**Product**
A joystick-driven lift and recliner armchair: an upholstered armchair that drives from room to room, lays its sitter back with the legs raised, and helps them to stand.

**Who needs it and why**
People who cannot walk safely or rise unaided spend the day being moved between wheelchair, armchair and bed. Each transfer risks a fall and strains the carer. They want one seat that looks at home in a living room.

**Volume**
- 200 a year

**Sitter and comfort**
- Sitter up to 100 kg
- At least 440 mm clear between the armrests
- Back reclines to at least 75° from upright
- Lower legs rise by at least 60°
- To stand: middle of the seat rises at least 180 mm and tips forward at least 20°
- Each armrest takes 300 N downward at its front end, and moves out of the way for side transfers

**Getting about**
- Indoors, on hard floors and carpet
- Passes a doorway 700 mm clear
- At most 1,150 mm long when upright
- Turns round within a 2.0 m circle
- At least 4 km/h on the level
- Climbs a 1 in 12 ramp and holds there
- Crosses 20 mm door thresholds
- 10 km on a charge
- At most 90 kg, so that two people can load it up a ramp

**Safety**
- Cannot drive while the sitter is raised
- Stays put when power fails
- A carer can push it with a flat battery
- The sitter can reach a stop that does not depend on software

**Must fit**
- 24 V system
- Our existing 29.4 V, 2 A charger with a three-pole XLR plug (24 mm panel hole)

**Open**
- Layout, materials, processes and suppliers

## Design

**What the loads are**

I budget 72 kg for the chair, but the parts as drawn add up to about 81 kg, so I size for 81. With a 100 kg sitter that is 1,780 N on the floor. Three cases govern: lifting the sitter, driving up the ramp, and a reclined sitter whose weight moves back over the rear wheels. Reclined, about 70% of the load rests there, or 620 to 650 N a wheel.

**Lifting without tipping the sitter out**

The simplest lift hinges the seat at its front edge. The middle of the seat is about 300 mm behind that edge, so a rise of 180 mm needs asin(180/300) = 37° of tip. That slides the sitter off.

I use a four-bar instead. Two pairs of arms, 408 mm above and 405 mm below, converge forward. Over 31° of lower-arm travel the middle of the seat rises about 200 mm and the frame tips only 22°.

Near the top, for each radian of lower-arm travel, the sitter's 1,000 N, taken 120 mm behind the seat's middle, rises 0.37 m and the lifted chair's 500 N about 0.41 m. That makes 575 N·m. The actuator's lever there is 136 mm, so it pushes 4,200 N; I buy one of 6,000 N. Resolved along the nearly parallel arms, this pulls each upper arm with about 3.7 kN. A 20 x 25 x 2 tube keeps 97 mm² beside its pivot holes, which gives 38 MPa.

**One actuator for lift and leg rest**

A third actuator would give independent movements, but the space between the arms already holds the battery and controller. So the lift actuator pushes on an 85 mm crank. Drawn in, it turns the crank 71°, which opens two scissor linkages, swings the leg rest up 70° and raises the seat's nose. Run out, it closes them against stop pins, and only then raises the frame. Weight keeps that order.

The price is stress in the crank. At the start of the lift, full thrust on a 73 mm lever gives 436 N·m, half to each side. Each M8 cross bolt through a 22 mm stub then sees 218/0.022 = 9.9 kN a shear plane, or 300 MPa on its core. With the leg rest jammed part-way, the full 85 mm makes 350 MPa. A class 8.8 screw yields in shear near 370 MPa, so 12.9 must still be specified. This is the hardest-worked joint in the chair.

Opening the leg rest pulls the frame down and back. Two adjustable rests under its rear tube stand on the upper arms 89 mm from their pivots, and lead that pull past the base rails.

**Laying the back flat**

A 3,000 N actuator turns the back through 72°, from 12° to 84° off upright. Its shortest lever, 102 mm, gives 305 N·m. Raising a lying sitter takes about 600 N x 0.35 m plus 100 N x 0.3 m, or 240 N·m. Seat and back only pivot; a tail cushion fills the gap that opens between them.

**Wheels where the lift leaves room**

Drive wheels amidships would turn tighter, but the lift arms fill that space. I put 200 mm drive wheels at the rear and 75 mm twin castors 762 mm ahead. Turning about the axle's middle, the leg rest's corner sweeps a radius of 0.9 m.

A worm gearbox would hold the chair, but no carer could push it. A single 25:1 spur stage with a 12-tooth pinion needs 300 teeth: at module 0.8 that is 240 mm, larger than the tyre. Two stages, 12:63 and 11:53, give 25.3:1 and fit inboard of the wheel. A 180 W motor at 3,200 rpm gives 0.54 N·m, so 13 N·m a wheel after losses, and 4.7 km/h. A spring brake on each motor holds when current stops, and a hand lever frees it.

The wheel overhangs its outer bearing by 39 mm on a 38 mm bearing span. The wheel's load puts 650 x 77/38 = 1.3 kN on that bearing, against a static rating of about 4.7 kN for a 6203. A square tube under the drive plate ties the two motor plates together against the same overhang.

**Armrests that take a push**

Each arm is a steel channel that straddles its post and rests on the post's head, 21 mm ahead of the hinge. At the arm's tip 300 N makes 111 N·m, so 5.3 kN at that contact. The 40 x 20 x 1.5 post sees about 70 MPa, against a yield of 355 MPa. How the contact bends the channel's 3 mm web isn't worked out yet. The arm swings up 100°, and plastic washers hold it by friction.

**Making 200 a year**

No quantity here repays dies for metal or injection moulds.
- Frames are laser-cut plate and sawn tube, mostly S355, welded and then drilled or reamed in line, so that weld distortion does not misalign the pivots.
- Gear cases and covers are milled from 6061. Gears are hobbed in 16MnCr5, case-hardened, and ground in the bore.
- Bushes are turned from phosphor bronze.
- Pod, handset shells and brake caps are sintered PA12. The controller's cover is vacuum-formed ABS, so its walls have draft.
- Cushions are moulded foam, mostly on routed plywood, under sewn covers.

Motors, brakes, wheels, castors, actuators, battery and joystick are bought.

**Power, leads and stopping**

The 25.2 V, 15 Ah pack and the drive board ride on an aluminium tray between the lower arms. The charging socket and a 50 A isolator sit at the rear. Leads cross from tray to chassis near the arm pivots, where they move least. The joystick's lead hangs in a loop behind the right panel, from which the raised arm draws.

A plunger switch under the left lower arm enables driving only when the lift is down. Alone, it would let the chair drive reclined, with about 70% of the load on the rear wheels. So a position switch inside each actuator lies in series with it. The back actuator's closes from 540 mm between the eyes, 6° short of the back's upright end, and the lift actuator's from 490 mm, with the crank 18° short of shut. The lift actuator runs through the sitting position without a stop, so a switch set much closer would seldom shut. The pod's power key has a wire of its own to the latch and drops both main relays without any processor.

**Building and servicing it**

The chassis comes first, then gearboxes, lift arms, tray, frame, scissors, seat, back and leg rest. Side panels hang in three keyholes, with one screw to keep each down. Four screws release the tray downward with the chair parked.

**Check against the brief**

The larger front wheels, the lift actuator's nearer switching point and the backup battery asked for below, and the 12.9 cross bolts asked for above, are not in the model that follows yet, and each of them holds up its release.

- Doorway: met, 604 mm over the panels and about 630 mm with side flap and handset cord.
- Length: met, about 1,005 mm. Turning circle: met with the legs right down, 1.8 m. With the crank 18° short of shut, where the chair may still drive, the leg rest's corner stands 993 mm ahead and 236 mm aside, which makes 2.04 m; missed there. The switch must close nearer shut, with that corner at most 971 mm ahead; until then, to turn within 2.0 m the sitter must lower the legs further.
- Between the armrests: met, 512 mm, and 489 mm beside the joystick pod.
- Mass: met at 81 kg, though over my own budget; the larger front wheels and the backup battery must stay within the 9 kg left.
- Lift: met, 200 mm and 22°. Back: met, 84°. Legs: met, 70°.
- Armrests: the posts pass by calculation at the front end of the pads; the channels' webs are still to be calculated, and must be thickened if they yield. A push on the joystick pod, which reaches 170 mm further, is to be tested. Both arms swing clear.
- Speed: met, 4.7 km/h.
- Floors: met on hard ones, where rolling asks 53 N of the motors' 260 N; carpet is to be tested.
- Ramp: met. Slope and rolling ask 148 + 53 = 201 N; the motors give 260 N continuously. Each brake holds 2 x 25.3/0.1 = 506 N.
- Thresholds: missed from a standstill. A 37.5 mm castor radius on a 20 mm step needs 1.9 times its load, about 1,700 N, against 760 N at peak torque. A run-up may carry it over; to be tested. Larger front wheels that don't swivel, such as omni-wheels, must replace the castors: at 200 mm they need 0.75 times their load, about 670 N. The rear tyres, under about 890 N, then need a grip of 0.75, to be tested on smooth floors, and the side panels' lower front corners must make way for the wheels. Their place and mounting have to be worked out: where the castors are, they would run into the leg rest.
- Range: to be tested. 378 Wh at roughly 25 Wh/km suggests 15 km.
- No driving while raised: met, the plunger switch opens within 3 mm of travel. Holding without power: met, by the brakes above. Pushing by hand: the levers free both brakes; the push, 53 N of rolling plus the drag of gears and motors, is to be measured.
- Stop: met upright. With the back flat, the sitter's reach to the pod is to be tested; if it falls short, the handset needs a stop key on the same wire.
- Charger and 24 V: met, with a 24 mm XLR socket and a pack that is full at 29.4 V.

Weak spots, and what each needs:
- A sitter perched on the raised front edge puts about 800 N on each castor, above its 75 kg rating, until the feet take weight. The larger front wheels must carry 100 kg each. Only 1,780 - 1,600 = 180 N stays on the braked rear wheels, so tipping and sliding must be tested, and the front wheels moved forward if need be.
- With a flat battery the self-locking actuators stay where they are. A backup battery must bring the sitter back to sitting once; its size and place have to be worked out.

design.py (build123d, millimetres) builds the pieces and their assembly, and ends with product, the parts list, where each made piece names the folder of its shop programs. Its other words: bodies: what moves as one, the first standing still; joins: how the copies of a body hold; joints: a tree, each at 0 in the pose drawn; stops: copies that meet at the end of a range; loops: pins that close a linkage; couples: gears, screws, belts and cables; followers: pushed along until they touch; rolls: how it runs on the floor; cables: drawn only; order: each copy with the way it comes from, and how far; show: about six seconds of the product at work; along: threaded on before the wire is fixed; slings: cloth or cord fast to two bodies; carries: the load of its use; yearly: how many are made in a year; spec: the ratings, loads, sizes and flows of such a product; drives: what moves each axis; tools: tool points with their payload. Part 1 of 4:

FILE: design.py
"""Joystick-driven lift and recliner armchair. x points forward from the drive axle, y to the sitter's left."""
import math
from functools import cache

from build123d import *


SIDES = (-1, 1)  # right, left: copies are numbered in this order
T2, T3, T5, T6, T8, T10, T16 = 1.9, 3.04, 4.76, 6.35, 7.94, 9.53, 15.88  # stock sheet and plate
WALL, TUBE_R = 2, 3  # the usual square tube: wall and outside corner
BASE_WALL, POST_WALL, INSIDE_R = 3, 1.5, 1
CLEAR = {3: 3.4, 4: 4.5, 5: 5.5, 6: 6.6, 8: 9, 10: 11}  # clearance holes for metric screws
PITCH = {3: 0.5, 4: 0.7, 5: 0.8, 6: 1, 8: 1.25, 10: 1.5, 12: 1.75}
SLIP = 0.4  # play of a tube in the plate that is welded round it
ON = (Align.CENTER, Align.CENTER, Align.MIN)
UNDER = (Align.CENTER, Align.CENTER, Align.MAX)


def polar(centre, radius, angle):
    return centre[0] + radius * math.cos(math.radians(angle)), centre[1] + radius * math.sin(math.radians(angle))


def bearing_of(a, b):
    return math.degrees(math.atan2(b[1] - a[1], b[0] - a[0]))


def outer(frame, point):
    """A point of a side-view frame (origin, angle), in x and z."""
    return polar(polar(frame[0], point[0], frame[1]), point[1], frame[1] + 90)


def inner(frame, point):
    """x and z in a side-view frame's own coordinates."""
    return polar((0, 0), math.dist(frame[0], point), bearing_of(frame[0], point) - frame[1])


# Chassis
AXLE_Z, TYRE_D, TYRE_W, WHEEL_Y = 100, 200, 50, 266
CASTOR_X, STRAP_Y, CASTOR_H, CASTOR_D, TRAIL = 762, 232, 88, 75, 25
STRAP_W, STRAP_REAR = 26, 110
DECK_Z = CASTOR_H + T6  # underside of drive plate and front feet
RAIL, RAIL_Y, RAIL_Z = 25, 172.5, DECK_Z + T8
RAIL_TOP, RAIL_IN, RAIL_OUT = RAIL_Z + RAIL, RAIL_Y - RAIL / 2, RAIL_Y + RAIL / 2
BASE_REAR, BASE_FRONT = 136, 686
CROSSBAR_X = BASE_REAR - RAIL / 2
FOOT_ROOT, FOOT_TIP = (664, 166), (728, STRAP_Y)
REAR_FOOT_W, REAR_FOOT_BOLT = 24, 278
REAR_FOOT_LINE = [(145, RAIL_TOP + T6 / 2), (195, RAIL_TOP + T6 / 2), (245, RAIL_Z + T6 / 2), (294, RAIL_Z + T6 / 2)]  # y, z
REAR_FOOT_R = 10
DECK_REAR, DECK_FRONT = 56, 170
PLATE_BOLT = (147, 178)
CLIP_H, MOTOR_CLIP_Y, FRAME_CLIPS = 6.5, 90, [(470, 324), (370, 324), (475, 301)]  # cable clips on the rear crossbar and the right side plate
SOCKET_X, SOCKET_Y, SOCKET_H, SOCKET_SCREWS = 66, -34, 32, [(-9.5, 12), (9.5, -12)]  # XLR D-type cut-out
BREAKER_AT, BREAKER, BREAKER_NECK = (34, 12), (18, 35, 40), 10  # the battery's isolator, beside the charging socket

# Lift four-bar
UPPER_PIVOT, LOWER_PIVOT = (158, 222), (195, 146)
UPPER_END, LOWER_END = (565, 200), (600, 162)
UPPER_L, LOWER_L = math.dist(UPPER_PIVOT, UPPER_END), math.dist(LOWER_PIVOT, LOWER_END)
UPPER_ARM, LOWER_ARM = (UPPER_PIVOT, bearing_of(UPPER_PIVOT, UPPER_END)), (LOWER_PIVOT, bearing_of(LOWER_PIVOT, LOWER_END))
ARM_W, ARM_H, ARM_OVER = 20, 25, 13
LIFT_SLEEVE = (8.2, 12, RAIL - 0.1)  # bore, outside, length: the bolt clamps it between the plates
LIFT_BUSH = dict(bore=LIFT_SLEEVE[1] + 0.1, seat=15, length=8, flange=20, collar=2.2, tight=0.05)  # tight: so much larger than its reamed seat
PIVOT_HOLE, LIFT_RANGE = 8.1, 31
REST_AT, REST_W, BUFFER_H = 345, 20, 3  # under each lower arm
REST_H = round(outer(LOWER_ARM, (REST_AT, -ARM_H / 2))[1] - RAIL_TOP - BUFFER_H, 1)
DOWN_SWITCH, DOWN_SCREWS, DOWN_SCREW_H, PLUNGER_TRAVEL = (5.3, 18.5, 12), (-6.5, 6.5), 7, 3  # on the left rest block

# Tray between the lower arms, along and above the arm's axis
BAR, BAR_AT = 20, (65, 335)
TRAY_HALF, TRAY_FLOOR, TRAY_SCREW_Y, BEND_R = 154, -34, 120, 3
TRAY_LIP = -(BAR + T2) / 2  # the tray hangs under its bars, and drops out downward with the chair down
TRAY_LINE = [(52, TRAY_LIP), (79, TRAY_LIP), (79, TRAY_FLOOR - T2 / 2), (321, TRAY_FLOOR - T2 / 2), (321, TRAY_LIP), (348, TRAY_LIP)]
BATTERY, BATTERY_AT = (160, 110, 70), (200, -93)
CLAMP_W, CLAMP_SCREW, SPONGE = 40, 100, 2  # the strap squeezes two 3 mm sponge pads to 2
CLAMP_LINE = [(-110, T2 / 2), (-83, T2 / 2), (-83, BATTERY[2] + SPONGE + T2 / 2), (83, BATTERY[2] + SPONGE + T2 / 2), (83, T2 / 2), (110, T2 / 2)]
BOX, BOX_AT, BOX_WALL, BOX_FLANGE = (216, 124, 36), (200, 78), 1.6, 14
BOX_SCREWS = [(x, y * (BOX[1] / 2 + 8)) for x in (-107, 107) for y in SIDES]
PORTS = [-74, -48, -22, 6, 23, 40, 57, 74, 91]  # left motor, battery, right motor, charger, pod, lift, back, handset, down switch
THICK_PORTS, THIN_PORTS = PORTS[:3], PORTS[3:]
PORT_Z, THICK_PORT, THIN_PORT = 13, (16, 12.7), (12, 9.525)  # hole, and its slot to the rim
PCB, STANDOFF_H = 1.6, 6
DRIVE_BOARD, DRIVE_BOARD_AT = (208, 96), (BOX_AT[0], 86)
BOARD_HOLES = [(x, y) for x in (-99.5, 99.5) for y in (-43.5, 43.5)] + [(0, -8), (0, 43.5)]
BRIDGE_X, BRIDGE_Y, BRAKE_SOCKETS = (PORTS[0], PORTS[2]), -21.5, (-88.5, -7.5)  # each motor's row of MOSFETs, and its brake's socket
HEAT_PAD = (26, 16, STANDOFF_H - T2)  # a 5 mm gap pad, squeezed between each bridge and the aluminium tray

# Lifted frame
FRAME_TUBE, REAR_TUBE, OUTRIGGER, FRONT_TUBE = 30, (252, 323), (490, 323), (640, 235)
SIDE_OUT, PANEL_IN = RAIL_OUT + T5, 261
LAYER_A, LAYER_B = 197, 203  # inner faces of the two layers of links
BACK_PIVOT, SEAT_PIVOT, CRANK, SWING_PIVOT = (130, 375), (203, 352), (575, 303), (682, 326)
SIDE_PLATE = [(99, 372, 18), (222, 290, 30), (520, 288, 30), (540, 192, 18), (584, 141, 18), (622, 141, 18), (668, 212, 20), (704, 300, 20), (704, 346, 18), (226, 362, 30), (132, 406, 18)]
CHEEK = [(543, 200, 16), (586, 142, 16), (618, 142, 16), (666, 212, 12), (666, 261, 10), (612, 261, 12)]
PANEL_PLATE = [(222, 260, 10), (742, 260, 10), (742, 374, 10), (222, 370, 10)]
SIDE_WINDOWS = [((410, 322), 50, 30, 14), ((312, 323), 60, 30, 14)]
PANEL_WINDOWS = [((375, 326), 150, 50), ((620, 317), 170, 70)]
PANEL_STUDS, STUD_D, KEYHOLE_D, KEYHOLE_L = [(330, 274), (490, 274), (724, 346)], 8, 14, 12  # each side panel hangs in three keyholes
# Two rests under the rear tube stand on the upper arms close to their pivots, and take the actuator's pull past arms and base rails
REAR_REST, REAR_REST_D, REST_FOOT, REST_ADJUST = inner(UPPER_ARM, (REAR_TUBE[0], REAR_TUBE[1] - FRAME_TUBE / 2)), 16, (20, 8, 30), 10
REAR_REST_L = round(REAR_REST[1] - ARM_H / 2 - REST_FOOT[1] - REST_ADJUST)
LUG_W, LUG_PIN, LUG_GAP, PIN_D = 25, 25, 20.6, 10
CRANK_BUSH = dict(bore=22.15, seat=25, length=T5, flange=30, collar=2.7, tight=0.06)
PIVOT_BUSH = dict(bore=8.2, seat=12, length=T5 + 0.3, flange=18, collar=LAYER_A - SIDE_OUT, tight=0)

# Seat and leg rest share one side-view frame
SEAT = ((240, 371), 3)
LEG_FACE, LEG_PIN_S = 554, 533  # back of the leg rest, and its two pins
KNEE, CROSSING, ELBOW = (607, 135), (673, 196), (672, 144)
LEG_PINS = (-61, -130)
LEG_TOP, LEG_LOW = (outer(SEAT, (LEG_PIN_S, h)) for h in LEG_PINS)
LINK_W, DRIVE_LINK_W, RIVET_D, RIVET_SHOULDER = 25, 28, 8, 10
DRIVE_HUB_R, DRIVE_TAPER = 20, 90  # the drive link widens toward its stub
RIVET_BUSH = dict(bore=10.1, seat=12, length=T5 - 0.1, flange=18, collar=1.1, tight=0.05)
RIVET_GRIP, RIVET_HEAD, RIVET_SET = LAYER_B - LAYER_A + 0.25, (17, 2.5), (11, 2.4)
SEAT_CRANK, SEAT_LIFT = polar(CRANK, 28, -45), (600, 375)
DRIVE_LINK = (CRANK, bearing_of(CRANK, KNEE))
STOP_D, STOP_AT = 12, 62
CRANK_D, STUB_D, STUB_END, CRANK_HALF, CROSS_BOLT_Y = 32, 22, 157, 184, 170
CRANK_BORE, STUB_SEAT = 20, 30  # the tube's ends are reamed so deep for the stubs
STUB_FLANGE, STUB_SPIGOT, STUB_FLAT = (30, 3.5), (18, 3), 6  # diameter and length; the flat clocks the drive link
CRANK_LEVER, CRANK_ANGLE = 85, 86
LEG_OPEN, LEG_RANGE = 71, 76  # the actuator's limit switch opens 5 mm of stroke before the stop pins
CRANK_PIN = polar(CRANK, CRANK_LEVER, CRANK_ANGLE)
TAPER_ANGLE = math.degrees(math.asin((DRIVE_HUB_R - DRIVE_LINK_W / 2) / DRIVE_TAPER))
STOP_PINS = [outer((CRANK, DRIVE_LINK[1] + turn - way * TAPER_ANGLE), (STOP_AT, way * (DRIVE_HUB_R + STOP_D / 2))) for turn, way in ((0, -1), (LEG_RANGE, 1))]  # leg rest shut and open
ANGLE, ANGLE_L, ANGLE_SCREW = 38.1, 103, (24, 36)  # 1 1/2 x 3/16 inch angle; its flange points outward, where a driver reaches
LEG_MID = sum(LEG_PINS) / 2
LEG_SCREW_Y = LAYER_A + ANGLE_SCREW[0]
CLOTH, OVER, PLY, PLY_THICK, TEE_HOLE, TEE_L = 1, 1.2, 12, 18, 8, 8
LEG_PAD, LEG_PAD_MID, LEG_PAD_R = (246, 504, 34), -145, 14  # high, wide, thick
LEG_BOARD = (222, 480)
SEAT_TUBE, SEAT_REAR, SEAT_FRONT, SEAT_UNDER = 20, 22, 592, 2
SEAT_RAIL_IN = LAYER_B + T5 + PIVOT_BUSH["collar"] + T5
SEAT_RAIL_Y = SEAT_RAIL_IN + SEAT_TUBE / 2
SEAT_MID, SEAT_BOARD, SEAT_BOARD_H = (SEAT_REAR + SEAT_FRONT) / 2, (SEAT_FRONT - SEAT_REAR, 478), SEAT_UNDER + SEAT_TUBE
SEAT_SCREWS, SEAT_VENTS = (-230, 0, 230), [((x, s * 110), 20, 70, 9) for x in (-160, 0, 160) for s in SIDES]
TAPE_W, TAPE_T, SEAT_TAPE_L, SKIRT_TAPE_L = 20, 2, 360, 40  # hook-and-loop tape, both halves
SEAT_PIPING_D, QUILT_PIPING_D = 5, 6
# Cushion outlines at the side face: two coordinates, corner radius, and the crown in the middle
EDGE, EDGE_ANGLES, SEAT_HALF, BACK_HALF = 18, (0, 21, 42, 63, 84), 254, 248
SEAT_LINE = [(20, -330, 15, 2), (593, -330, 15, 10), (593, 110, 62, 10), (420, 108, 900, 10), (76, 86, 50, 9), (20, 40, 14, 2)]
QUILT_LINE = [(550, -262, 10, 4), (593, -262, 8, 10), (593, -42, 8, 10), (550, -42, 10, 4)]
OVERCOVER, APRON_SEAM = (62, -250, 252.5), 46  # rear edge, lower edge, half width
FLAP = [(0, 0, 2), (298, 0, 2), (290, 109, 2), (34, 88, 2)]

# Back, in a frame that leans 12 degrees
BACK = ((44, 403), 12)
BACK_LINE = [(-32, -40, 12, 0), (130, -22, 20, 4), (218, 40, 40, 12), (212, 150, 150, 20), (140, 300, 500, 14), (104, 560, 600, 10), (100, 654, 26, 12), (-9, 660, 8, 12), (-12, 560, 200, 0), (-42, 400, 400, 0), (-32, 60, 300, 0)]
TAIL_LINE, TAIL_HALF = [(131, -110, 3, 0), (158, -70, 40, 0), (161, 30, 5, 0), (127, 30, 5, 0)], 170  # behind the seat, where it fills the gap of the reclined back
HOOD_V, BIB = 555, ((186, 28), 9)
BACK_SIDE_Y, BACK_TOP, RAIL_W = 223, 650, 64
BACK_FRONT = [(130, 2), (64, BACK_TOP - PLY_THICK)]  # front edge of the side boards
WEB_W, WEB_T, BACK_WEBS = 50, 1.5, [70 + 100 * k for k in range(6)]
HEM_STAPLES = [100 + 125 * k for k in range(5)]
BACK_TUBE, BACK_SCREWS = (80, 46), [(42, 110), (62, 250)]
BACK_ACT_Y, BACK_RANGE = 112, 72
BACK_PIN = polar(BACK_PIVOT, 130, -128)
SKIRT = [(40, -50, BACK_HALF), (0, -50, BACK_HALF), (-70, -56, PANEL_IN - TAPE_T), (-160, -63, PANEL_IN - TAPE_T)]  # height, rear face, half width
SKIRT_WING, SKIRT_DROP, SKIRT_TAPE_AT = 45, 117, (32, -94)

# Actuators: rear pin, front pin, length of barrel and of rod
LIFT_FOOT, BACK_FOOT = (CROSSBAR_X, RAIL_TOP + LUG_PIN), (FRONT_TUBE[0] - FRAME_TUBE / 2 - LUG_PIN, FRONT_TUBE[1])
LIFT_ACT, BACK_ACT = (LIFT_FOOT, bearing_of(LIFT_FOOT, CRANK_PIN)), (BACK_FOOT, bearing_of(BACK_FOOT, BACK_PIN))
LIFT_BARREL, LIFT_ROD, BACK_BARREL, BACK_ROD, ROD_D = 380, 320, 290, 305, 20

# Side panels and armrests
PANEL_OUT, PANEL_R = 302, 15
PANEL_SEAM = PANEL_OUT - PANEL_R - CLOTH
PANEL = [(142, 103, 18), (804, 103, 18), (800, 400, 60), (735, 443, 110), (274, 378, 12), (262, 442, 18), (53, 409, 18), (60, 248, 60)]
POST = ((205, 575), 10)  # the arm's hinge, and the lean of post and arm
POST_W, POST_D, POST_REAR, POST_TOP, POST_FOOT, POST_BOLTS = 20, 40, -18, -16, -312, (-224, -292)
POST_Y, POST_MID = PANEL_IN + POST_W / 2, POST_REAR + POST_D / 2
POST_BOSS, BOSS_FLOOR = (10.5, 17, 21.8), 9.5  # bore, counterbore, outside: welded through both walls of the post
CHANNEL_W, CHANNEL_H, CHANNEL_WALL, WEB_UNDER, ARM_TIP, ARM_RANGE = 30, 45, 3, 21.5, 370, 100
CHANNEL_TOP = WEB_UNDER + CHANNEL_WALL
HINGE_D, FRICTION_T = 12, (CHANNEL_W - 2 * CHANNEL_WALL - T16) / 2
PAD_MID, PAD_L, PAD_TOP, PAD_SIDE, PAD_DROP, PAD_SCREWS = 196, 346, 14, 13, 38, (-155, -130, 130, 155)

# Joystick pod, about the stick on the plane of its seam: height, rear, front, rear width, front width
POD_AT, POD_TILT, POD_FLOOR, POD_WALL = (421, 25), 7, -21, 2.5
POD_BASE = [(-64, -36, 44, 60, 50), (-42, -40, 58, 68, 52), (-27, -42, 73, 72, 52), (-16, -43, 98, 74, 53), (-8, -44, 117, 75, 55), (0, -44, 123, 76, 58)]
POD_LID = [(0, -44, 123, 76, 58), (4, -42.5, 121.5, 73, 55), (8, -37, 116, 62, 44)]
POD_SCREWS, POD_BOLTS = [(-24, -21), (-24, 21), (52, -25.5), (52, 25.5), (111, 0)], [(14, -13), (14, 13)]
STICK_SCREWS, POD_BOARD, POD_BOARD_AT, POD_BOARD_SCREWS = [(0, -22), (0, 22)], (70, 40), (70, -3), [(-30, -15), (30, 15)]
BRACKET_LINE = [(312, WEB_UNDER - T6 / 2), (370, WEB_UNDER - T6 / 2), (370, POD_FLOOR - T6 / 2), (452, POD_FLOOR - T6 / 2)]
# Handset, along its length: place, width, height below and above the seam
HANDSET = [(0, 20, 7, 7), (18, 35, 11, 11), (48, 43, 13, 13), (90, 39, 13, 12), (135, 37, 13, 11), (190, 39, 13, 11)]
HANDSET_RIDGE = [(1, 9, 9), (14, 13, 12.8), (30, 12, 13.8), (52, 6, 12.7)]  # on the tail: place, width, top
HANDSET_AT, HANDSET_TURN, HANDSET_WALL = (464, -228, 512.9), (-4, -6, 58), 2
KEYS, KEY_D, HANDSET_SCREWS, HANDSET_BOARD, HANDSET_BOARD_X = (138, 162), 19, (40, 110, 180), (86, 26), 143

# Gearbox: its z is the distance from the chair's middle, its y points up from the axle
CASE_R, CASE_Z, COVER_Z, COVER_TOP, ROOM_R, ROOM_Z = 44, RAIL_IN, 221, 238, 37, 194
STAGE_1, STAGE_2, SHIFT, BACKLASH = (0.8, 12, 63), (1.25, 11, 53), 0.4, 0.08  # module, pinion, wheel
COUNTER_Y = STAGE_2[0] * (STAGE_2[1] + STAGE_2[2]) / 2
MOTOR_Y = COUNTER_Y + STAGE_1[0] * (STAGE_1[1] + STAGE_1[2]) / 2
LUG_R, CASE_SCREWS = 6.5, [polar((0, y), CASE_R - 0.5, a) for y, angles in ((0, (195, 270, 345)), (MOTOR_Y, (15, 90, 165))) for a in angles]
DOWELS, MOUNT_SCREWS, MOTOR_SCREWS = [(-40.5, 35), (40.5, 35)], [(x, y) for x in (-26, 26) for y in (-18, 16)], [(-26, MOTOR_Y), (26, MOTOR_Y)]
MOTOR_D, MOTOR_FACE, MOTOR_TAIL, SPIGOT_D, BRAKE_END, CAP_END, BRAKE_SCREW = 76, 182, 130, 22, 114, 107, 26
B6203, B6003, B608 = (17, 24.4, 40, 12), (17, 22.8, 35, 10), (8, 12.5, 22, 7)  # bore, inner ring, outside, width
SEAL, BRAKE_SPACER = (22, 32, 5), (4.3, 6)  # the spacers take the brake screws' load past the plastic cap
GEAR_1, GEAR_2 = (195, 203), (206, 220)  # faces of the two wheels
HUB_Z, HUB_END, SHAFT_END, CAP_Z = 242, 270, 288, 289
KEY_6, WHEEL_KEY, KEY_3, KEY_ROOM = (6, 14), (5, 22), (3, 8), 0.2  # DIN 6885 A
HUB_KEYWAY, KEYWAY_R = {3: 1.6, 5: 2.3, 6: 2.8}, 0.5  # depth by the key's width; round corners don't crack in the quench
# Both wheels are pressed on ground seats: the fits carry drive and brake torque, and the keys only secure them
FIRST_BORE, OUTPUT_BORE, FIRST_TIGHT, OUTPUT_TIGHT, BORE_LEAD = 10, 22, 0.025, 0.035, 0.5
DOWEL_SEAT, DOWEL_SLIP, MOTOR_SEAT = 3.98, 4.02, MOTOR_D + 0.5
GEAR_KEY_Z, WHEEL_KEY_Z, COUNTER_KEY_Z = 213, 256, 198.6
SHAFT_KEYS = [(KEY_6, OUTPUT_BORE / 2, GEAR_KEY_Z), (WHEEL_KEY, B6203[0] / 2, WHEEL_KEY_Z)]
END_FLOAT = 0.3  # of both shafts, between the floors of their bearing seats; all four bearings stand on shoulders of the shafts themselves
TAIL_END, TAIL_FLATS, BRAKE_HUB, HUB_SHOULDER = 117, 6, 12, MOTOR_TAIL - 0.3  # two flats on the rotor's tail drive the brake's square hub
OUTPUT_TURN = 90 + 180 / STAGE_2[2]


def corners_of(line, grow=0.0):
    """For each corner of a closed, counter-clockwise outline: centre, signed radius, first and last direction of its normal."""
    out = []
    for a, b, c in zip(line[-1:] + line[:-1], line, line[1:] + line[:1]):
        start = bearing_of(a, b) - 90
        turn = (bearing_of(b, c) - bearing_of(a, b) + 180) % 360 - 180
        radius = math.copysign(b[2], turn)
        out.append((polar(b, -radius / math.cos(math.radians(turn / 2)), start + turn / 2), radius + grow, start, start + turn))
    return out


def outline(line, grow=0.0):
    """A polygon with rounded corners (x, y, radius), grown all round."""
    arcs = [[polar(c, r, a) for a in (a0, (a0 + a1) / 2, a1)] for c, r, a0, a1 in corners_of(line, grow)]
    with BuildSketch() as sketch:
        with BuildLine():
            for arc, following in zip(arcs, arcs[1:] + arcs[:1]):
                ThreePointArc(*arc)
                Line(arc[2], following[0])
        make_face()
    return sketch.sketch


def mirrored(half):
    """An outline that is symmetric about x, from its corners on the +y side."""
    return [(x, -y, r) for x, y, r in reversed(half)] + half


def lever(a, radius_a, b, radius_b):
    """Two round ends and the tangents between them."""
    way, spread = bearing_of(a, b), math.degrees(math.acos((radius_a - radius_b) / math.dist(a, b)))
    with BuildSketch() as sketch:
        with BuildLine():
            ThreePointArc(polar(a, radius_a, way + spread), polar(a, -radius_a, way), polar(a, radius_a, way - spread))
            Line(polar(a, radius_a, way - spread), polar(b, radius_b, way - spread))
            ThreePointArc(polar(b, radius_b, way - spread), polar(b, radius_b, way), polar(b, radius_b, way + spread))
            Line(polar(b, radius_b, way + spread), polar(a, radius_a, way + spread))
        make_face()
    return sketch.sketch


def plate(shape, thickness, holes=(), windows=()):
    """A flat piece about z = 0. holes: (centre, diameter); windows: (centre, width, height, corner)."""
    with BuildPart() as part:
        with BuildSketch():
            add(shape)
            for centre, diameter in holes:
                with Locations(centre):
                    Circle(diameter / 2, mode=Mode.SUBTRACT)
            for centre, width, height, corner in windows:
                with Locations(centre):
                    RectangleRounded(width, height, corner, mode=Mode.SUBTRACT)
        extrude(amount=thickness / 2, both=True)
    return part.part


def tube(width, height, start, end, mitres=(0, 0), holes=(), wall=WALL):
    """Square tube along x, wide in y. holes: (mouth, direction, diameter, depth)."""
    with BuildPart() as part:
        with BuildSketch(Plane.YZ.offset(start - width)):
            RectangleRounded(width, height, wall + INSIDE_R)
            RectangleRounded(width - 2 * wall, height - 2 * wall, INSIDE_R, mode=Mode.SUBTRACT)
        extrude(amount=end - start + 2 * width)
        for x, mitre, way in ((start, mitres[0], 1), (end, mitres[1], -1)):
            split(bisect_by=Plane((x, 0, 0), z_dir=(way, -way * math.tan(math.radians(mitre)), 0)))
        for mouth, direction, diameter, depth in holes:
            with Locations(Plane(mouth, z_dir=direction)):
                Cylinder(diameter / 2, depth, align=ON, mode=Mode.SUBTRACT)
    return part.part


def turned(profile):
    """A round piece about z from its half section (radius, z)."""
    with BuildPart() as part:
        with BuildSketch(Plane.XZ):
            with BuildLine():
                Polyline(*profile, close=True)
            make_face()
        revolve(axis=Axis.Z)
    return part.part


def ring(bore, outside, start, end, lead=0.0):
    r, big = bore / 2, outside / 2
    if not lead:
        return turned([(r, start), (big, start), (big, end), (r, end)])
    return turned([(r, start), (big - lead, start), (big, start + lead), (big, end - lead), (big - lead, end), (r, end)])


def bush(bore, seat, length, flange, collar, tight):
    """Flanged bush: the flange stands on z = 0, the body points down and has a lead-in."""
    r, body = bore / 2, (seat + tight) / 2
    return turned([(r, -length), (body - 0.3, -length), (body, 0.3 - length), (body, 0), (flange / 2, 0), (flange / 2, collar), (r + 0.3, collar), (r, collar - 0.3)])


def folded(line, thickness, radius, plan, holes=()):
    """Sheet bent along line (x, z of its middle), with the corners of plan from above; upright holes (centre, diameter)."""
    with BuildPart() as part:
        with BuildSketch(Plane.XZ):
            with BuildLine():
                FilletPolyline(*line, radius=radius + thickness / 2)
                offset(amount=thickness / 2, kind=Kind.INTERSECTION)
            make_face()
        extrude(amount=200, both=True)
        with BuildSketch():
            add(outline(plan))
            for centre, diameter in holes:
                with Locations(centre):
                    Circle(diameter / 2, mode=Mode.SUBTRACT)
        extrude(amount=300, both=True, mode=Mode.INTERSECT)
    return part.part


def strip(line, width, corner=2):
    """The corners of a bent strip of even width, from above."""
    return [(line[0][0], -width / 2, corner), (line[-1][0], -width / 2, corner), (line[-1][0], width / 2, corner), (line[0][0], width / 2, corner)]


def teeth(module, count, shift):
    """Involute spur teeth of 20 degrees, the first on +x."""
    pitch, pressure = module * count / 2, math.radians(20)
    base, root, tip = pitch * math.cos(pressure), pitch + module * (shift - 1.25), pitch + module * (shift + 1)

    def half(r):
        roll = math.acos(min(base / r, 1))
        thick = module * (math.pi / 2 + 2 * shift * math.tan(pressure)) - BACKLASH
        return math.degrees(thick / (2 * pitch) + math.tan(pressure) - pressure - math.tan(roll) + roll)

    low = max(base, root)
    flank = [low, low + 0.4 * (tip - low), tip]
    o, edges = (0, 0), []
    for k in range(count):
        mid, following = 360 * k / count, 360 * (k + 1) / count
        for side in SIDES:
            edges.append(Edge.make_three_point_arc(*[polar(o, r, mid + side * half(r)) for r in flank]))
            if root < low:
                edges.append(Edge.make_line(polar(o, root, mid + side * half(low)), polar(o, low, mid + side * half(low))))
        edges.append(Edge.make_line(polar(o, tip, mid - half(tip)), polar(o, tip, mid + half(tip))))
        edges.append(Edge.make_line(polar(o, root, mid + half(low)), polar(o, root, following - half(low))))
    with BuildSketch() as sketch:
        make_face(edges)
    return sketch.sketch


# ---------------------------------------------------------------- chassis
def vented(side, start, end, **more):
    """A square tube whose ends get welded shut, with a vent hole in its underside"""
    return dict(width=side, height=side, start=start, end=end, holes=[(((start + end) / 2, 0, -side / 2), (0, 0, 1), 4, 5)], **more)


BASE_RAIL = dict(width=RAIL, height=RAIL, start=0, end=BASE_FRONT - RAIL / 2 - BASE_REAR, mitres=(0, -45), wall=BASE_WALL)
FRONT_CROSSBAR = vented(RAIL, -RAIL_Y, RAIL_Y, mitres=(45, -45), wall=BASE_WALL)
REAR_CROSSBAR = dict(width=RAIL, height=RAIL, start=-RAIL_OUT, end=RAIL_OUT, wall=BASE_WALL)
MOTOR_TUBE = vented(RAIL, T10 - CASE_Z, CASE_Z - T10, wall=BASE_WALL)
SPACER = (7, 12)


def make_base_rail():
    return tube(**BASE_RAIL)


def make_front_crossbar():
    return tube(**FRONT_CROSSBAR)


def make_rear_crossbar():
    return tube(**REAR_CROSSBAR)


def make_pivot_plate():
    front, top = 214, 238
    spare = [((194, 222), 9), ((203, 178), 9), ((158, 140), 9)]
    shape = outline([(BASE_REAR, RAIL_Z, 1), (front, RAIL_Z, 4), (front, top, 14), (BASE_REAR, top, 8)])
    return plate(shape, T3, [(UPPER_PIVOT, PIVOT_HOLE), (LOWER_PIVOT, PIVOT_HOLE), (PLATE_BOLT, CLEAR[6]), *spare])


def make_plate_spacer():
    return ring(*SPACER, -RAIL / 2, RAIL / 2)


def make_front_foot():
    tip = (math.dist(FOOT_ROOT, FOOT_TIP), 0)
    return plate(lever((0, 0), 26, tip, 15), T8, [(tip, CLEAR[8])])


REAR_FOOT = dict(line=REAR_FOOT_LINE, thickness=T6, radius=REAR_FOOT_R, plan=strip(REAR_FOOT_LINE, REAR_FOOT_W, 8), holes=[((REAR_FOOT_BOLT, 0), CLEAR[8])])


def make_rear_foot():
    return folded(**REAR_FOOT)


def make_strap():
    shape = lever((STRAP_REAR + STRAP_W / 2, 0), STRAP_W / 2, (CASTOR_X, 0), STRAP_W / 2 + 2)
    return plate(shape, T6, [((FOOT_TIP[0], 0), CLEAR[8]), ((CASTOR_X, 0), 10.5)])


def make_drive_plate():
    ear, tyre, end = 106, WHEEL_Y - TYRE_W / 2 - 4, REAR_FOOT_LINE[-1][0] + 2
    half = [(DECK_FRONT, 250, 10), (142, 262, 10), (142, end, 14), (ear, end, 14), (ear, tyre, 5), (DECK_REAR, tyre, 8)]
    waist = [(142, 110, 20), (DECK_FRONT, 140, 20)]
    line = [(x, -y, r) for x, y, r in reversed(waist + half)] + waist + half
    return plate(outline(line), T8, [((CROSSBAR_X, s * REAR_FOOT_BOLT), CLEAR[8]) for s in SIDES], [((91, s * 85), 26, 100, 10) for s in SIDES])


def make_motor_plate():  # forked over the drive plate, and welded to both its faces
    over, under, root = RAIL_Z - AXLE_Z, DECK_Z - AXLE_Z - SLIP, DECK_REAR - 2
    rear, low, top, crossbar = -40, -36, 29, BASE_REAR - RAIL
    shape = outline([(rear, low, 10), (DECK_REAR + RAIL + 8, low, 20), (BASE_REAR, under - 10, 4), (BASE_REAR, under, 1), (root, under, 2), (root, over, 2), (crossbar, over, 1),
                     (crossbar, over + RAIL - BASE_WALL - INSIDE_R, 1), (60, top, 20), (rear, top, 10)])
    return plate(shape, T10, [(p, CLEAR[6]) for p in MOUNT_SCREWS])


def make_motor_tube():  # it joins the motor plates under the drive plate, and takes the wheels' overhang
    return tube(**MOTOR_TUBE)


def make_clevis_lug():
    half = LUG_W / 2
    return plate(outline([(0, -half, 1), (LUG_PIN + half, -half, half - 0.5), (LUG_PIN + half, half, half - 0.5), (0, half, 1)]), T5, [((LUG_PIN, 0), PIN_D + 0.3)])


DOWN_HOLES = [((REST_W / 2, y, DOWN_SCREW_H), (-1, 0, 0), 3, 8) for y in DOWN_SCREWS]  # tapped M3


def make_rest_block():
    with BuildPart() as part:
        Box(REST_W, REST_W, REST_H, align=ON)
        for mouth, direction, diameter, depth in DOWN_HOLES:
            with Locations(Plane(mouth, z_dir=direction)):
                Cylinder(diameter / 2, depth, align=ON, mode=Mode.SUBTRACT)
    return part.part


def down_switch():
    with BuildPart() as part:
        Box(*DOWN_SWITCH, align=ON)
        Cylinder(1.55, 9, align=ON, mode=Mode.SUBTRACT)
        with Locations(*[Plane((0, y, DOWN_SCREW_H), z_dir=(1, 0, 0)) for y in DOWN_SCREWS]):
            Hole(1.6)
    return part.part


def pad(length, width, thickness):
    return Box(length, width, thickness, align=UNDER)


def cable_clip():
    with BuildPart() as part:
        Box(16, 16, 1.5, align=ON)
        with BuildSketch(Plane.YZ):
            with Locations((0, CLIP_H)):
                Circle(6)
                Circle(4.7, mode=Mode.SUBTRACT)
                Rectangle(3, 6, align=(Align.CENTER, Align.MIN), mode=Mode.SUBTRACT)
        extrude(amount=2, both=True)
    return part.part


def make_socket_plate():
    right, top = BREAKER_AT[0] + 15, BREAKER_AT[1] + 15
    shape = outline([(-20, -SOCKET_H, 1), (right, -SOCKET_H, 1), (right, top, 5), (-20, top, 5)])
    return plate(shape, T3, [((0, 0), 24), (BREAKER_AT, BREAKER_NECK + 0.3), *[(p, 3) for p in SOCKET_SCREWS]])  # tapped M3


def breaker():
    with BuildPart() as part:
        Box(*BREAKER, align=UNDER)
        add(turned([(0, 0), (BREAKER_NECK / 2, 0), (BREAKER_NECK / 2, 12), (3, 12), (3, 16), (4, 18), (4, 21), (0, 21)]))
    return part.part


# ---------------------------------------------------------------- wheel drive
def case_outline():
    with BuildSketch() as sketch:
        add(lever((0, 0), CASE_R, (0, MOTOR_Y), CASE_R))
        with Locations(*CASE_SCREWS):
            Circle(LUG_R)
        fillet([v for v in sketch.vertices() if 1 < min(math.dist((v.X, v.Y), p) for p in CASE_SCREWS) < LUG_R + 0.1], 8.5)
    return sketch.sketch


# Round seats: centre, diameter, floor. Each bearing's floor is relieved, so that only the outer ring rests on it.
CASE_SEATS = [((0, 0), B6003[2], ROOM_Z - B6003[3]), ((0, COUNTER_Y), B608[2], ROOM_Z - B608[3])]
CASE_RELIEFS = [((0, 0), 27, ROOM_Z - B6003[3] - 1), ((0, COUNTER_Y), 17, ROOM_Z - B608[3] - 1), ((0, MOTOR_Y), SPIGOT_D + 0.1, MOTOR_FACE - 0.5)]
COVER_SEATS = [((0, 0), B6203[2], COVER_Z + B6203[3] + END_FLOAT), ((0, COUNTER_Y), B608[2], COVER_Z + B608[3] + END_FLOAT), ((0, 0), SEAL[1], COVER_TOP + 0.5)]
COVER_RELIEFS = [((0, COUNTER_Y), 17, COVER_Z + B608[3] + 1)]
TAP_DEPTH, MOUNT_DEPTH, DOWEL_DEPTH, HEAD_BORE = 18, 20, 8, (9.525, 5.5)


def make_gear_case():
    with BuildPart() as part:
        extrude(Plane.XY.offset(CASE_Z) * case_outline(), COVER_Z - CASE_Z)
        extrude(Plane.XY.offset(ROOM_Z) * lever((0, 0), ROOM_R, (0, MOTOR_Y), ROOM_R), COVER_Z - ROOM_Z, mode=Mode.SUBTRACT)
        for centre, diameter, floor in CASE_SEATS + CASE_RELIEFS:
            with Locations((*centre, floor)):
                Cylinder(diameter / 2, COVER_Z - floor, align=ON, mode=Mode.SUBTRACT)
        with Locations((0, MOTOR_Y, CASE_Z)):
            Cylinder(MOTOR_SEAT / 2, MOTOR_FACE - CASE_Z, align=ON, mode=Mode.SUBTRACT)
        with Locations(*[(*p, ROOM_Z) for p in MOTOR_SCREWS]):
            Hole(CLEAR[5] / 2, ROOM_Z - MOTOR_FACE + 1)
        for places, diameter, depth in ((CASE_SCREWS, 5, TAP_DEPTH), (DOWELS, DOWEL_SEAT, DOWEL_DEPTH)):
            with Locations(*[(*p, COVER_Z) for p in places]):
                Hole(diameter / 2, depth)
        with Locations(*[(*p, CASE_Z) for p in MOUNT_SCREWS]):
            Hole(6 / 2, MOUNT_DEPTH)
    return part.part


def make_gear_cover():
    with BuildPart() as part:
        extrude(Plane.XY.offset(COVER_Z) * case_outline(), COVER_TOP - COVER_Z)
        for centre, diameter, floor in COVER_SEATS + COVER_RELIEFS:
            with Locations((*centre, COVER_Z)):
                Cylinder(diameter / 2, floor - COVER_Z, align=ON, mode=Mode.SUBTRACT)
        with Locations(*[(*p, COVER_TOP) for p in CASE_SCREWS]):
            CounterBoreHole(CLEAR[5] / 2, HEAD_BORE[0] / 2, HEAD_BORE[1])
        with Locations(*[(*p, COVER_Z) for p in DOWELS]):
            Hole(DOWEL_SLIP / 2, DOWEL_DEPTH)
    return part.part


AXLE_R, JOURNAL_R = (B6203[0] + 0.005) / 2, (B608[0] + 0.004) / 2  # k5 in the bearings
WHEEL_SEAT_R = (B6203[0] - 0.02) / 2  # the bearing slides over the wheel's seat
GEAR_SEAT, OUTPUT_SEAT, OUTPUT_COLLAR, JOURNAL_END = FIRST_BORE + FIRST_TIGHT, OUTPUT_BORE + OUTPUT_TIGHT, GEAR_2[0] - 1, COVER_Z + B6203[3] + 0.5
OUTPUT_PROFILE = [(0, 184), (8, 184), (AXLE_R, 184.5), (AXLE_R, ROOM_Z), (11, ROOM_Z), (11, OUTPUT_COLLAR - 3), (13, OUTPUT_COLLAR - 3), (13, OUTPUT_COLLAR),
                  (OUTPUT_SEAT / 2, OUTPUT_COLLAR), (OUTPUT_SEAT / 2, COVER_Z - 0.4), (10.6, COVER_Z), (AXLE_R, COVER_Z), (AXLE_R, JOURNAL_END), (WHEEL_SEAT_R, JOURNAL_END + 0.5),
                  (WHEEL_SEAT_R, HUB_END - 1.5), (8, HUB_END - 1), (4.7, HUB_END - 1), (4.7, HUB_END + 2), (6, HUB_END + 2), (6, SHAFT_END - 1.2), (4.8, SHAFT_END), (0, SHAFT_END)]  # M12 with its relief
PINION_R = STAGE_2[0] * (STAGE_2[1] / 2 + 1 + SHIFT)
COUNTER_PROFILE = [(0, 187), (3.6, 187), (JOURNAL_R, 187.4), (JOURNAL_R, ROOM_Z), (GEAR_SEAT / 2, ROOM_Z), (GEAR_SEAT / 2, GEAR_1[1]), (PINION_R, GEAR_1[1]), (PINION_R, GEAR_2[1]), (5.5, GEAR_2[1]), (5.5, COVER_Z),
                   (JOURNAL_R, COVER_Z), (JOURNAL_R, 227.6), (3.6, 228), (0, 228)]


def key_floor(key, shaft_radius):
    return shaft_radius - 0.6 * key[0]


def key_slot(key, shaft_radius, z, grow=0.0):
    """A round-ended key, sunk into a shaft on the +x side."""
    with BuildPart() as part:
        with BuildSketch(Plane((key_floor(key, shaft_radius), 0, z), x_dir=(0, 0, 1), z_dir=(1, 0, 0))):
            SlotOverall(key[1] + grow, key[0])
        extrude(amount=key[0])
    return part.part


def make_output_shaft():
    with BuildPart() as part:
        add(turned(OUTPUT_PROFILE))
        for key, radius, z in SHAFT_KEYS:
            add(key_slot(key, radius, z, KEY_ROOM), mode=Mode.SUBTRACT)
    return part.part


def make_countershaft():
    with BuildPart() as part:
        add(turned([(min(r, 5.5), z) for r, z in COUNTER_PROFILE if (r, z) != (5.5, GEAR_2[1])]))
        extrude(Plane.XY.offset(GEAR_1[1]) * teeth(STAGE_2[0], STAGE_2[1], SHIFT), GEAR_2[1] - GEAR_1[1])
        add(key_slot(KEY_3, GEAR_SEAT / 2, COUNTER_KEY_Z, KEY_ROOM), mode=Mode.SUBTRACT)
    return part.part


def keyway_top(key, bore):
    return bore / 2 + HUB_KEYWAY[key[0]]


def gear_wheel(stage, faces, bore, hub, hub_faces, key):
    with BuildPart() as part:
        extrude(Plane.XY.offset(faces[0]) * teeth(stage[0], stage[2], -SHIFT), faces[1] - faces[0])
        add(ring(0, hub, *hub_faces))
        (start, end), r = hub_faces, bore / 2
        add(turned([(0, start), (r + BORE_LEAD, start), (r, start + BORE_LEAD), (r, end - BORE_LEAD), (r + BORE_LEAD, end), (0, end)]), mode=Mode.SUBTRACT)
        with BuildSketch(Plane.XY.offset(start)):
            RectangleRounded(keyway_top(key, bore), key[0] + 0.03, KEYWAY_R, align=(Align.MIN, Align.CENTER))
        extrude(amount=end - start, mode=Mode.SUBTRACT)
    return part.part


OUTPUT_GEAR = (STAGE_2, GEAR_2, OUTPUT_BORE, 32, (OUTPUT_COLLAR, GEAR_2[1]), KEY_6)
FIRST_GEAR = (STAGE_1, GEAR_1, FIRST_BORE, 16, (ROOM_Z + 0.3, GEAR_1[1]), KEY_3)


def make_output_gear():
    return gear_wheel(*OUTPUT_GEAR)


def make_first_gear():
    return gear_wheel(*FIRST_GEAR)


SLEEVE = (17.05, SEAL[0], COVER_Z + B6203[3], HUB_Z, 0.5)


def make_seal_sleeve():
    return ring(*SLEEVE)


def make_brake_cap():
    with BuildPart() as part:
        add(ring(0, 70, CAP_END, MOTOR_TAIL - 0.3))
        fillet(part.edges().group_by(Axis.Z)[0], 5)
        add(ring(0, 65, CAP_END + 2.5, MOTOR_TAIL), mode=Mode.SUBTRACT)
        with Locations(*[(0, s * BRAKE_SCREW, CAP_END + 2) for s in SIDES]):
            Cylinder(5, BRAKE_END - CAP_END - 2, align=ON)
            Hole(BRAKE_SPACER[1] / 2 + 0.15, 20)
        with Locations((-34, 0, CAP_END + 3)):  # window for the release lever
            Box(20, 36, 30, align=ON, mode=Mode.SUBTRACT)
        with Locations((34, 0, BRAKE_END + 4)):  # notch for the lead
            Box(10, 11, 30, align=ON, mode=Mode.SUBTRACT)
    return part.part


def drive_motor():
    with BuildPart() as part:
        add(ring(8.1, MOTOR_D, MOTOR_TAIL, MOTOR_FACE, 1))
        add(ring(8.1, SPIGOT_D, MOTOR_FACE, MOTOR_FACE + 3))
        add(ring(0, 42, MOTOR_TAIL + 6, MOTOR_FACE - 6), mode=Mode.SUBTRACT)
        with Locations(*[(x, 0, MOTOR_FACE) for x, _ in MOTOR_SCREWS]):
            Hole(5 / 2, 11)
        with Locations(*[(0, s * BRAKE_SCREW, MOTOR_TAIL) for s in SIDES]):
            Hole(4 / 2, 10)
    return part.part


def motor_rotor():
    with BuildPart() as part:
        add(turned([(0, TAIL_END), (4, TAIL_END), (4, MOTOR_TAIL + 6.1), (11, MOTOR_TAIL + 6.1), (11, 145), (20.5, 145), (20.5, 173), (6, 173), (6, MOTOR_FACE - 6.1), (4, MOTOR_FACE - 6.1), (4, ROOM_Z + 0.5), (0, ROOM_Z + 0.5)]))
        extrude(Plane.XY.offset(ROOM_Z + 0.5) * teeth(STAGE_1[0], STAGE_1[1], SHIFT), GEAR_1[1] - ROOM_Z)
        with Locations(*[(s * (TAIL_FLATS / 2 + 2), 0, HUB_SHOULDER) for s in SIDES]):
            Box(4, 8, HUB_SHOULDER - TAIL_END, align=UNDER, mode=Mode.SUBTRACT)
    return part.part


def brake():
    with BuildPart() as part:
        add(ring(0, 62, BRAKE_END, MOTOR_TAIL))
        add(ring(0, 42, MOTOR_TAIL - 5, MOTOR_TAIL), mode=Mode.SUBTRACT)
        add(ring(0, 18, BRAKE_END + 2, MOTOR_TAIL), mode=Mode.SUBTRACT)
        add(turned([(0, CAP_END + 3), (7, CAP_END + 3), (7, CAP_END + 3.9), (5, CAP_END + 3.9), (5, BRAKE_END), (0, BRAKE_END)]))
        with Locations(*[(0, s * BRAKE_SCREW, BRAKE_END) for s in SIDES]):
            Hole(CLEAR[4] / 2, 20)
    return part.part


def brake_hub():
    """Square outside, with a double-D bore for the rotor's flats."""
    with BuildSketch() as bore:
        Circle(4.01)
        Rectangle(TAIL_FLATS + 0.02, BRAKE_HUB, mode=Mode.INTERSECT)
    with BuildPart() as part:
        with BuildSketch(Plane.XY.offset(TAIL_END)):
            RectangleRounded(BRAKE_HUB, BRAKE_HUB, 1)
            add(bore.sketch, mode=Mode.SUBTRACT)
        extrude(amount=HUB_SHOULDER - TAIL_END)
    return part.part


def brake_disc():
    """It slides along the square hub, and turns with it."""
    with BuildPart() as part:
        with BuildSketch(Plane.XY.offset(HUB_SHOULDER)):
            Circle(20)
            RectangleRounded(BRAKE_HUB + 0.06, BRAKE_HUB + 0.06, 1, mode=Mode.SUBTRACT)
        extrude(amount=-4.4)
    return part.part


def release_lever():
    with BuildPart() as part:
        with BuildSketch(Plane.XY.offset(CAP_END + 4)):
            add(lever((0, 0), 10, (-22, 0), 4))
            add(lever((-20, 0), 4, (-56, 0), 4.5))
            Circle(5.05, mode=Mode.SUBTRACT)
        extrude(amount=BRAKE_END - CAP_END - 4.1)
    return part.part


def wheel_hub():
    face, back, rim, floor = WHEEL_Y + 22, WHEEL_Y - 22, 80, WHEEL_Y + 5
    kidney = SlotArc(CenterArc((0, 0), 50, -25, 50), 21)
    with BuildPart() as part:
        add(turned([(8.52, HUB_Z), (20, HUB_Z), (22, face - 20), (70, face - 20), (72, back), (rim, back), (rim, face + 1), (74, face + 1), (71, face - 3),
                    (28, face - 3), (26, CAP_Z), (20, CAP_Z), (20, HUB_END), (8.52, HUB_END)]))
        with BuildSketch(Plane.XY.offset(floor)):
            with PolarLocations(0, 3, 15 - OUTPUT_TURN):
                add(kidney)
        extrude(amount=face - floor, mode=Mode.SUBTRACT)
        fillet(part.edges(Select.LAST).group_by(Axis.Z)[-1], 7)
        fillet([e for e in part.edges().group_by(Axis.Z)[-1].filter_by(GeomType.CIRCLE) if e.radius > 70], 2.5)
        with Locations((0, 0, HUB_Z)):
            Box(keyway_top(WHEEL_KEY, B6203[0]), WHEEL_KEY[0] + 0.03, HUB_END - HUB_Z, align=(Align.MIN, Align.CENTER, Align.MIN), mode=Mode.SUBTRACT)
    return part.part


def tyre_form(depth):
    half, top = TYRE_W / 2, TYRE_D / 2
    with BuildPart() as part:
        with BuildSketch(Plane.XZ):
            with BuildLine():
                side = [(80, 21 - depth), (87, half - depth), (95 - 0.7 * depth, 19 - 0.7 * depth)]
                Spline(*[(r, -z) for r, z in side], (top - depth, 0), *reversed(side))
                Line(side[0], (80, depth - 21))
            make_face()
        revolve(axis=Axis.Z)
    return part.part


def tyre():
    """Two grooves run round the crown, and curved ones sweep from them to each shoulder."""
    grooves, width, depth, rib = 24, 2.2, 2, 5
    carcass = tyre_form(depth)
    with BuildPart() as part:
        add(tyre_form(0))
        for s in SIDES:
            add(ring(TYRE_D - 10, TYRE_D + 2, s * rib - width / 2, s * rib + width / 2), mode=Mode.SUBTRACT)
            with BuildSketch(*[Plane.YZ.rotated((0, 0, 360 * (k + s / 4) / grooves)).offset(91) for k in range(grooves)]):
                SlotArc(Edge.make_three_point_arc((-7, s * rib), (1, s * 13), (5, s * 27)), width)
            extrude(amount=10, mode=Mode.SUBTRACT)
        add(carcass)
    return part.part


def hub_cap():
    return turned([(17.5, CAP_Z - 8), (20.02, CAP_Z - 8), (20.02, CAP_Z), (24, CAP_Z), (23, CAP_Z + 2.5), (19, CAP_Z + 3.5), (17, CAP_Z + 2.8), (0, CAP_Z + 3.8), (0, CAP_Z + 1.2), (17.5, CAP_Z + 0.5)])


def castor_stem():
    return turned([(0, 56), (6.5, 56), (6.5, 60), (5, 60), (5, 80), (13, 80), (14, 82), (14, CASTOR_H - 1), (13, CASTOR_H), (5, CASTOR_H), (5, CASTOR_H + 16), (0, CASTOR_H + 16)])


def castor_body():
    with BuildPart() as part:
        with BuildSketch(Plane.XZ):
            with Locations((-TRAIL, CASTOR_D / 2)):
                Circle(CASTOR_D / 2 - 2)
                Circle(4.05, mode=Mode.SUBTRACT)
        extrude(amount=12.5, both=True)
        add(ring(0, 24, 44, 79.9))
        add(turned([(0, 55.9), (6.6, 55.9), (6.6, 60.1), (5.05, 60.1), (5.05, 80), (0, 80)]), mode=Mode.SUBTRACT)
    return part.part


def castor_wheels():
    half = [(4, 12.8), (30.5, 12.8), (30.5, 27), (27, 28.5), (0, 29.5)]
    return turned([(r, -z) for r, z in reversed(half)] + half)


def castor_tread():
    with BuildPart() as part:
        add(ring(61, CASTOR_D, -7, 7))
        fillet(part.edges().filter_by(GeomType.CIRCLE).sort_by(SortBy.RADIUS)[-2:], 4)
    return part.part


# ---------------------------------------------------------------- lift arms, tray and electronics
UPPER_ARM_TUBE, LOWER_ARM_TUBE = (dict(width=ARM_W, height=ARM_H, start=-ARM_OVER, end=length + ARM_OVER, holes=[((x, -ARM_W / 2, 0), (0, 1, 0), LIFT_BUSH["seat"], ARM_W + 5) for x in (0, length)])
                                  for length in (UPPER_L, LOWER_L))


def make_upper_arm():
    return tube(**UPPER_ARM_TUBE)


def make_lower_arm():
    return tube(**LOWER_ARM_TUBE)


def make_lift_bush():
    return bush(**LIFT_BUSH)


def make_lift_sleeve():
    return ring(*LIFT_SLEEVE[:2], -LIFT_SLEEVE[2] / 2, LIFT_SLEEVE[2] / 2, 0.4)


TRAY_BAR = dict(width=BAR, height=BAR, start=ARM_W / 2 - RAIL_Y, end=RAIL_Y - ARM_W / 2, holes=[((s * TRAY_SCREW_Y, 0, -BAR / 2), (0, 0, 1), 3.8, 5) for s in SIDES])


def make_tray_bar():
    return tube(**TRAY_BAR)


STANDOFFS = [(DRIVE_BOARD_AT[0] + x, DRIVE_BOARD_AT[1] + y) for x, y in BOARD_HOLES]
TRAY_SCREWS = [(x, s * TRAY_SCREW_Y) for x in BAR_AT for s in SIDES]
TRAY_BOLTS = [(BATTERY_AT[0] + s * CLAMP_SCREW, BATTERY_AT[1]) for s in SIDES] + [(BOX_AT[0] + x, BOX_AT[1] + y) for x, y in BOX_SCREWS]
TRAY_SHEET = dict(line=TRAY_LINE, thickness=T2, radius=BEND_R, plan=strip(TRAY_LINE, 2 * TRAY_HALF, 5),
                  holes=[(p, 5.2) for p in TRAY_SCREWS] + [(p, 5.4) for p in TRAY_BOLTS] + [(p, 4.2) for p in STANDOFFS])
CLAMP_SHEET = dict(line=CLAMP_LINE, thickness=T2, radius=BEND_R - 1, plan=strip(CLAMP_LINE, CLAMP_W, 5), holes=[((s * CLAMP_SCREW, 0), CLEAR[4]) for s in SIDES])


def make_tray():
    return folded(**TRAY_SHEET)


def make_battery_strap():
    return folded(**CLAMP_SHEET)


def battery():
    with BuildPart() as part:
        Box(*BATTERY, align=ON)
        fillet(part.edges(), 5)
    return part.part


def box_form(grow):
    """The inside of the controller's cover, grown by a wall."""
    with BuildPart() as part:
        with BuildSketch():
            RectangleRounded(BOX[0] + 2 * grow, BOX[1] + 2 * grow, 8 + grow)
        extrude(amount=BOX[2] + grow, taper=3)
        fillet(part.edges().group_by(Axis.Z)[-1], 4 + grow)
    return part.part

def make_controller_cover():
    with BuildPart() as part:
        Box(BOX[0] + BOX_FLANGE, BOX[1] + 2 * BOX_FLANGE, BOX_WALL, align=ON)
        add(box_form(BOX_WALL))
        add(box_form(0), mode=Mode.SUBTRACT)
        with Locations(*BOX_SCREWS):
            Hole(CLEAR[4] / 2, 5)
        for ports, (hole, slot) in ((THICK_PORTS, THICK_PORT), (THIN_PORTS, THIN_PORT)):
            with Locations(*[Plane((x, -BOX[1] / 2, PORT_Z), z_dir=(0, 1, 0)) for x in ports]):
                Hole(hole / 2, 6)
            with Locations(*[(x, -BOX[1] / 2, PORT_Z) for x in ports]):  # open to the rim, so that the cover lifts off its plugged leads
                Box(slot, 2 * BOX_FLANGE + 2, PORT_Z + 1, align=UNDER, mode=Mode.SUBTRACT)
    return part.part


def grommet(hole, bore, groove):
    """Its flange is on +z; its barb snaps behind the wall."""
    r, lip, gap = hole / 2, hole / 2 + 2, groove / 2
    return turned([(bore / 2, -gap - 2), (r - 0.3, -gap - 2), (r + 0.7, -gap), (r, -gap), (r, gap), (lip, gap), (lip, gap + 1.5), (bore / 2, gap + 1.5)])


def tube_plug(width, height, wall):
    with BuildPart() as part:
        with BuildSketch():
            RectangleRounded(width - 0.4, height - 0.4, wall + INSIDE_R)
        extrude(amount=1.5)
        with BuildSketch():
            RectangleRounded(width - 2 * wall, height - 2 * wall, INSIDE_R)
        extrude(amount=-5)
    return part.part


def bare_board(size, holes, diameter, pegs=()):
    """pegs: holes for the locating pegs of sockets (centre, diameter)."""
    with BuildPart() as part:
        with BuildSketch():
            Rectangle(*size)
            for centre, d in [*[(p, diameter) for p in holes], *pegs]:
                with Locations(centre):
                    Circle(d / 2, mode=Mode.SUBTRACT)
        extrude(amount=PCB)
    return part.part


def make_drive_board():
    charger, pod, lift, back, handset, down = THIN_PORTS
    mini_fit = [((x, 6.7 - DRIVE_BOARD[1] / 2), 3) for x in (charger, lift, back)]  # Molex Mini-Fit Jr
    micro_fit = [((x, 4.7 - DRIVE_BOARD[1] / 2), 3) for x in (*BRAKE_SOCKETS, pod, handset, down)]  # Molex Micro-Fit 3.0
    return bare_board(DRIVE_BOARD, BOARD_HOLES, 3.2, mini_fit + micro_fit)


def charge_socket():
    with BuildPart() as part:
        with BuildSketch():
            RectangleRounded(26, 31, 3.5)
            with Locations(*SOCKET_SCREWS):
                Circle(1.6, mode=Mode.SUBTRACT)
        extrude(amount=2)
        Cylinder(11.8, 22, align=UNDER)
        add(ring(15.6, 19, -12, 2), mode=Mode.SUBTRACT)
        with PolarLocations(4, 3, 90):
            Hole(1.2, 10)
    return part.part


def actuator(barrel, motor_way, motor_offset):
    """Case of a recliner actuator along x from its rear eye: worm housing, motor and guide tube."""
    worm = Plane(Vector(58, 0, 0) + motor_offset, z_dir=motor_way)
    with BuildPart() as part:
        with Locations((58, 0, 0)):
            Box(64, 58, 58)
        fillet(part.edges(), 12)
        with BuildSketch(worm.offset(-24)):
            Circle(27)
        extrude(amount=119)
        fillet(part.faces().sort_by(Axis((0, 0, 0), motor_way))[-1].edges(), 6)
        extrude(Plane.XZ * lever((0, 0), 11, (34, 0), 14), ROD_D / 2, both=True)
        with Locations(Plane.YZ.offset(80)):
            Cylinder(18, barrel - 80, align=ON)
        with Locations(Plane.YZ.offset(barrel - 14)):
            Cylinder(19.5, 14, align=ON)
        with Locations(Plane.YZ.offset(86)):
            Cylinder(ROD_D / 2 + 0.05, barrel, align=ON, mode=Mode.SUBTRACT)
        with Locations(Plane.XZ):
            Hole(PIN_D / 2 + 0.05)
    return part.part


def actuator_rod(length):
    with BuildPart() as part:
        with Locations(Plane.YZ.offset(-length)):
            Cylinder(ROD_D / 2, length + 11, align=ON)
        chamfer(part.edges().filter_by(GeomType.CIRCLE), 1)
        with Locations(Plane.XZ):
            Hole(PIN_D / 2 + 0.05)
    return part.part


PIN_GRIP = LUG_GAP + 2 * T5 + 0.4
CLEVIS_PIN = [(0, 3), (7.5, 3), (8, 2.5), (8, 0), (PIN_D / 2, 0), (PIN_D / 2, -PIN_GRIP), (4, -PIN_GRIP), (4, -PIN_GRIP - 1.05), (PIN_D / 2, -PIN_GRIP - 1.05),
              (PIN_D / 2, -PIN_GRIP - 3.2), (4.2, -PIN_GRIP - 4), (0, -PIN_GRIP - 4)]  # groove for DIN 6799 size 8


def make_clevis_pin():
    return turned(CLEVIS_PIN)


# ---------------------------------------------------------------- lifted frame and leg-rest linkage
def tube_window(centre):
    return centre, FRAME_TUBE + SLIP, FRAME_TUBE + SLIP, TUBE_R


def make_side_plate():
    holes = [(UPPER_END, PIVOT_HOLE), (LOWER_END, PIVOT_HOLE), (CRANK, CRANK_BUSH["seat"]), *[(p, STOP_D + 0.2) for p in STOP_PINS], *[(p, 8.2) for p in (BACK_PIVOT, SEAT_PIVOT, SWING_PIVOT)]]
    return plate(outline(SIDE_PLATE), T5, holes, [tube_window(REAR_TUBE), *SIDE_WINDOWS])


def make_cheek():
    return plate(outline(CHEEK), T3, [(UPPER_END, PIVOT_HOLE), (LOWER_END, PIVOT_HOLE)], [tube_window(FRONT_TUBE)])


FRAME_REAR, FRAME_FRONT, OUTRIGGER_TUBE = vented(FRAME_TUBE, T3 - PANEL_IN, PANEL_IN - T3), vented(FRAME_TUBE, -RAIL_OUT, RAIL_OUT), vented(FRAME_TUBE, 0, PANEL_IN - T3 - SIDE_OUT)
STOP_L, CROSS_HOLE = LAYER_A + T5 - RAIL_OUT, 8.1


def make_rear_tube():
    return tube(**FRAME_REAR)


def make_front_tube():
    return tube(**FRAME_FRONT)


def make_outrigger():
    return tube(**OUTRIGGER_TUBE)


POST_HOLES = [outer(POST, (POST_MID, b)) for b in POST_BOLTS]


def make_panel_plate():
    with BuildSketch() as shape:
        add(outline(PANEL_PLATE))
        with Locations(*[Location(p, POST[1] + 90) for p in PANEL_STUDS]):  # keyholes, along the arm post
            with Locations((KEYHOLE_L / 2 + SLIP / 2, 0)):
                SlotCenterToCenter(KEYHOLE_L, STUD_D + SLIP, mode=Mode.SUBTRACT)
            with Locations((KEYHOLE_L, 0)):
                Circle(KEYHOLE_D / 2, mode=Mode.SUBTRACT)
    return plate(shape.sketch, T3, [(p, CLEAR[10]) for p in POST_HOLES], [(c, w, h, 20) for c, w, h in PANEL_WINDOWS])


def make_post_plate():  # tapped M10; it leads the armrest's load into the rear tube
    with BuildSketch() as shape:
        for hole in POST_HOLES:
            add(lever(REAR_TUBE, 28, hole, 14))
    return plate(shape.sketch, T10, [(p, 10) for p in POST_HOLES], [tube_window(REAR_TUBE)])


REST_THREAD = ((0, 0, -REAR_REST_L), (0, 0, 1), 8, REST_FOOT[2])  # tapped M8
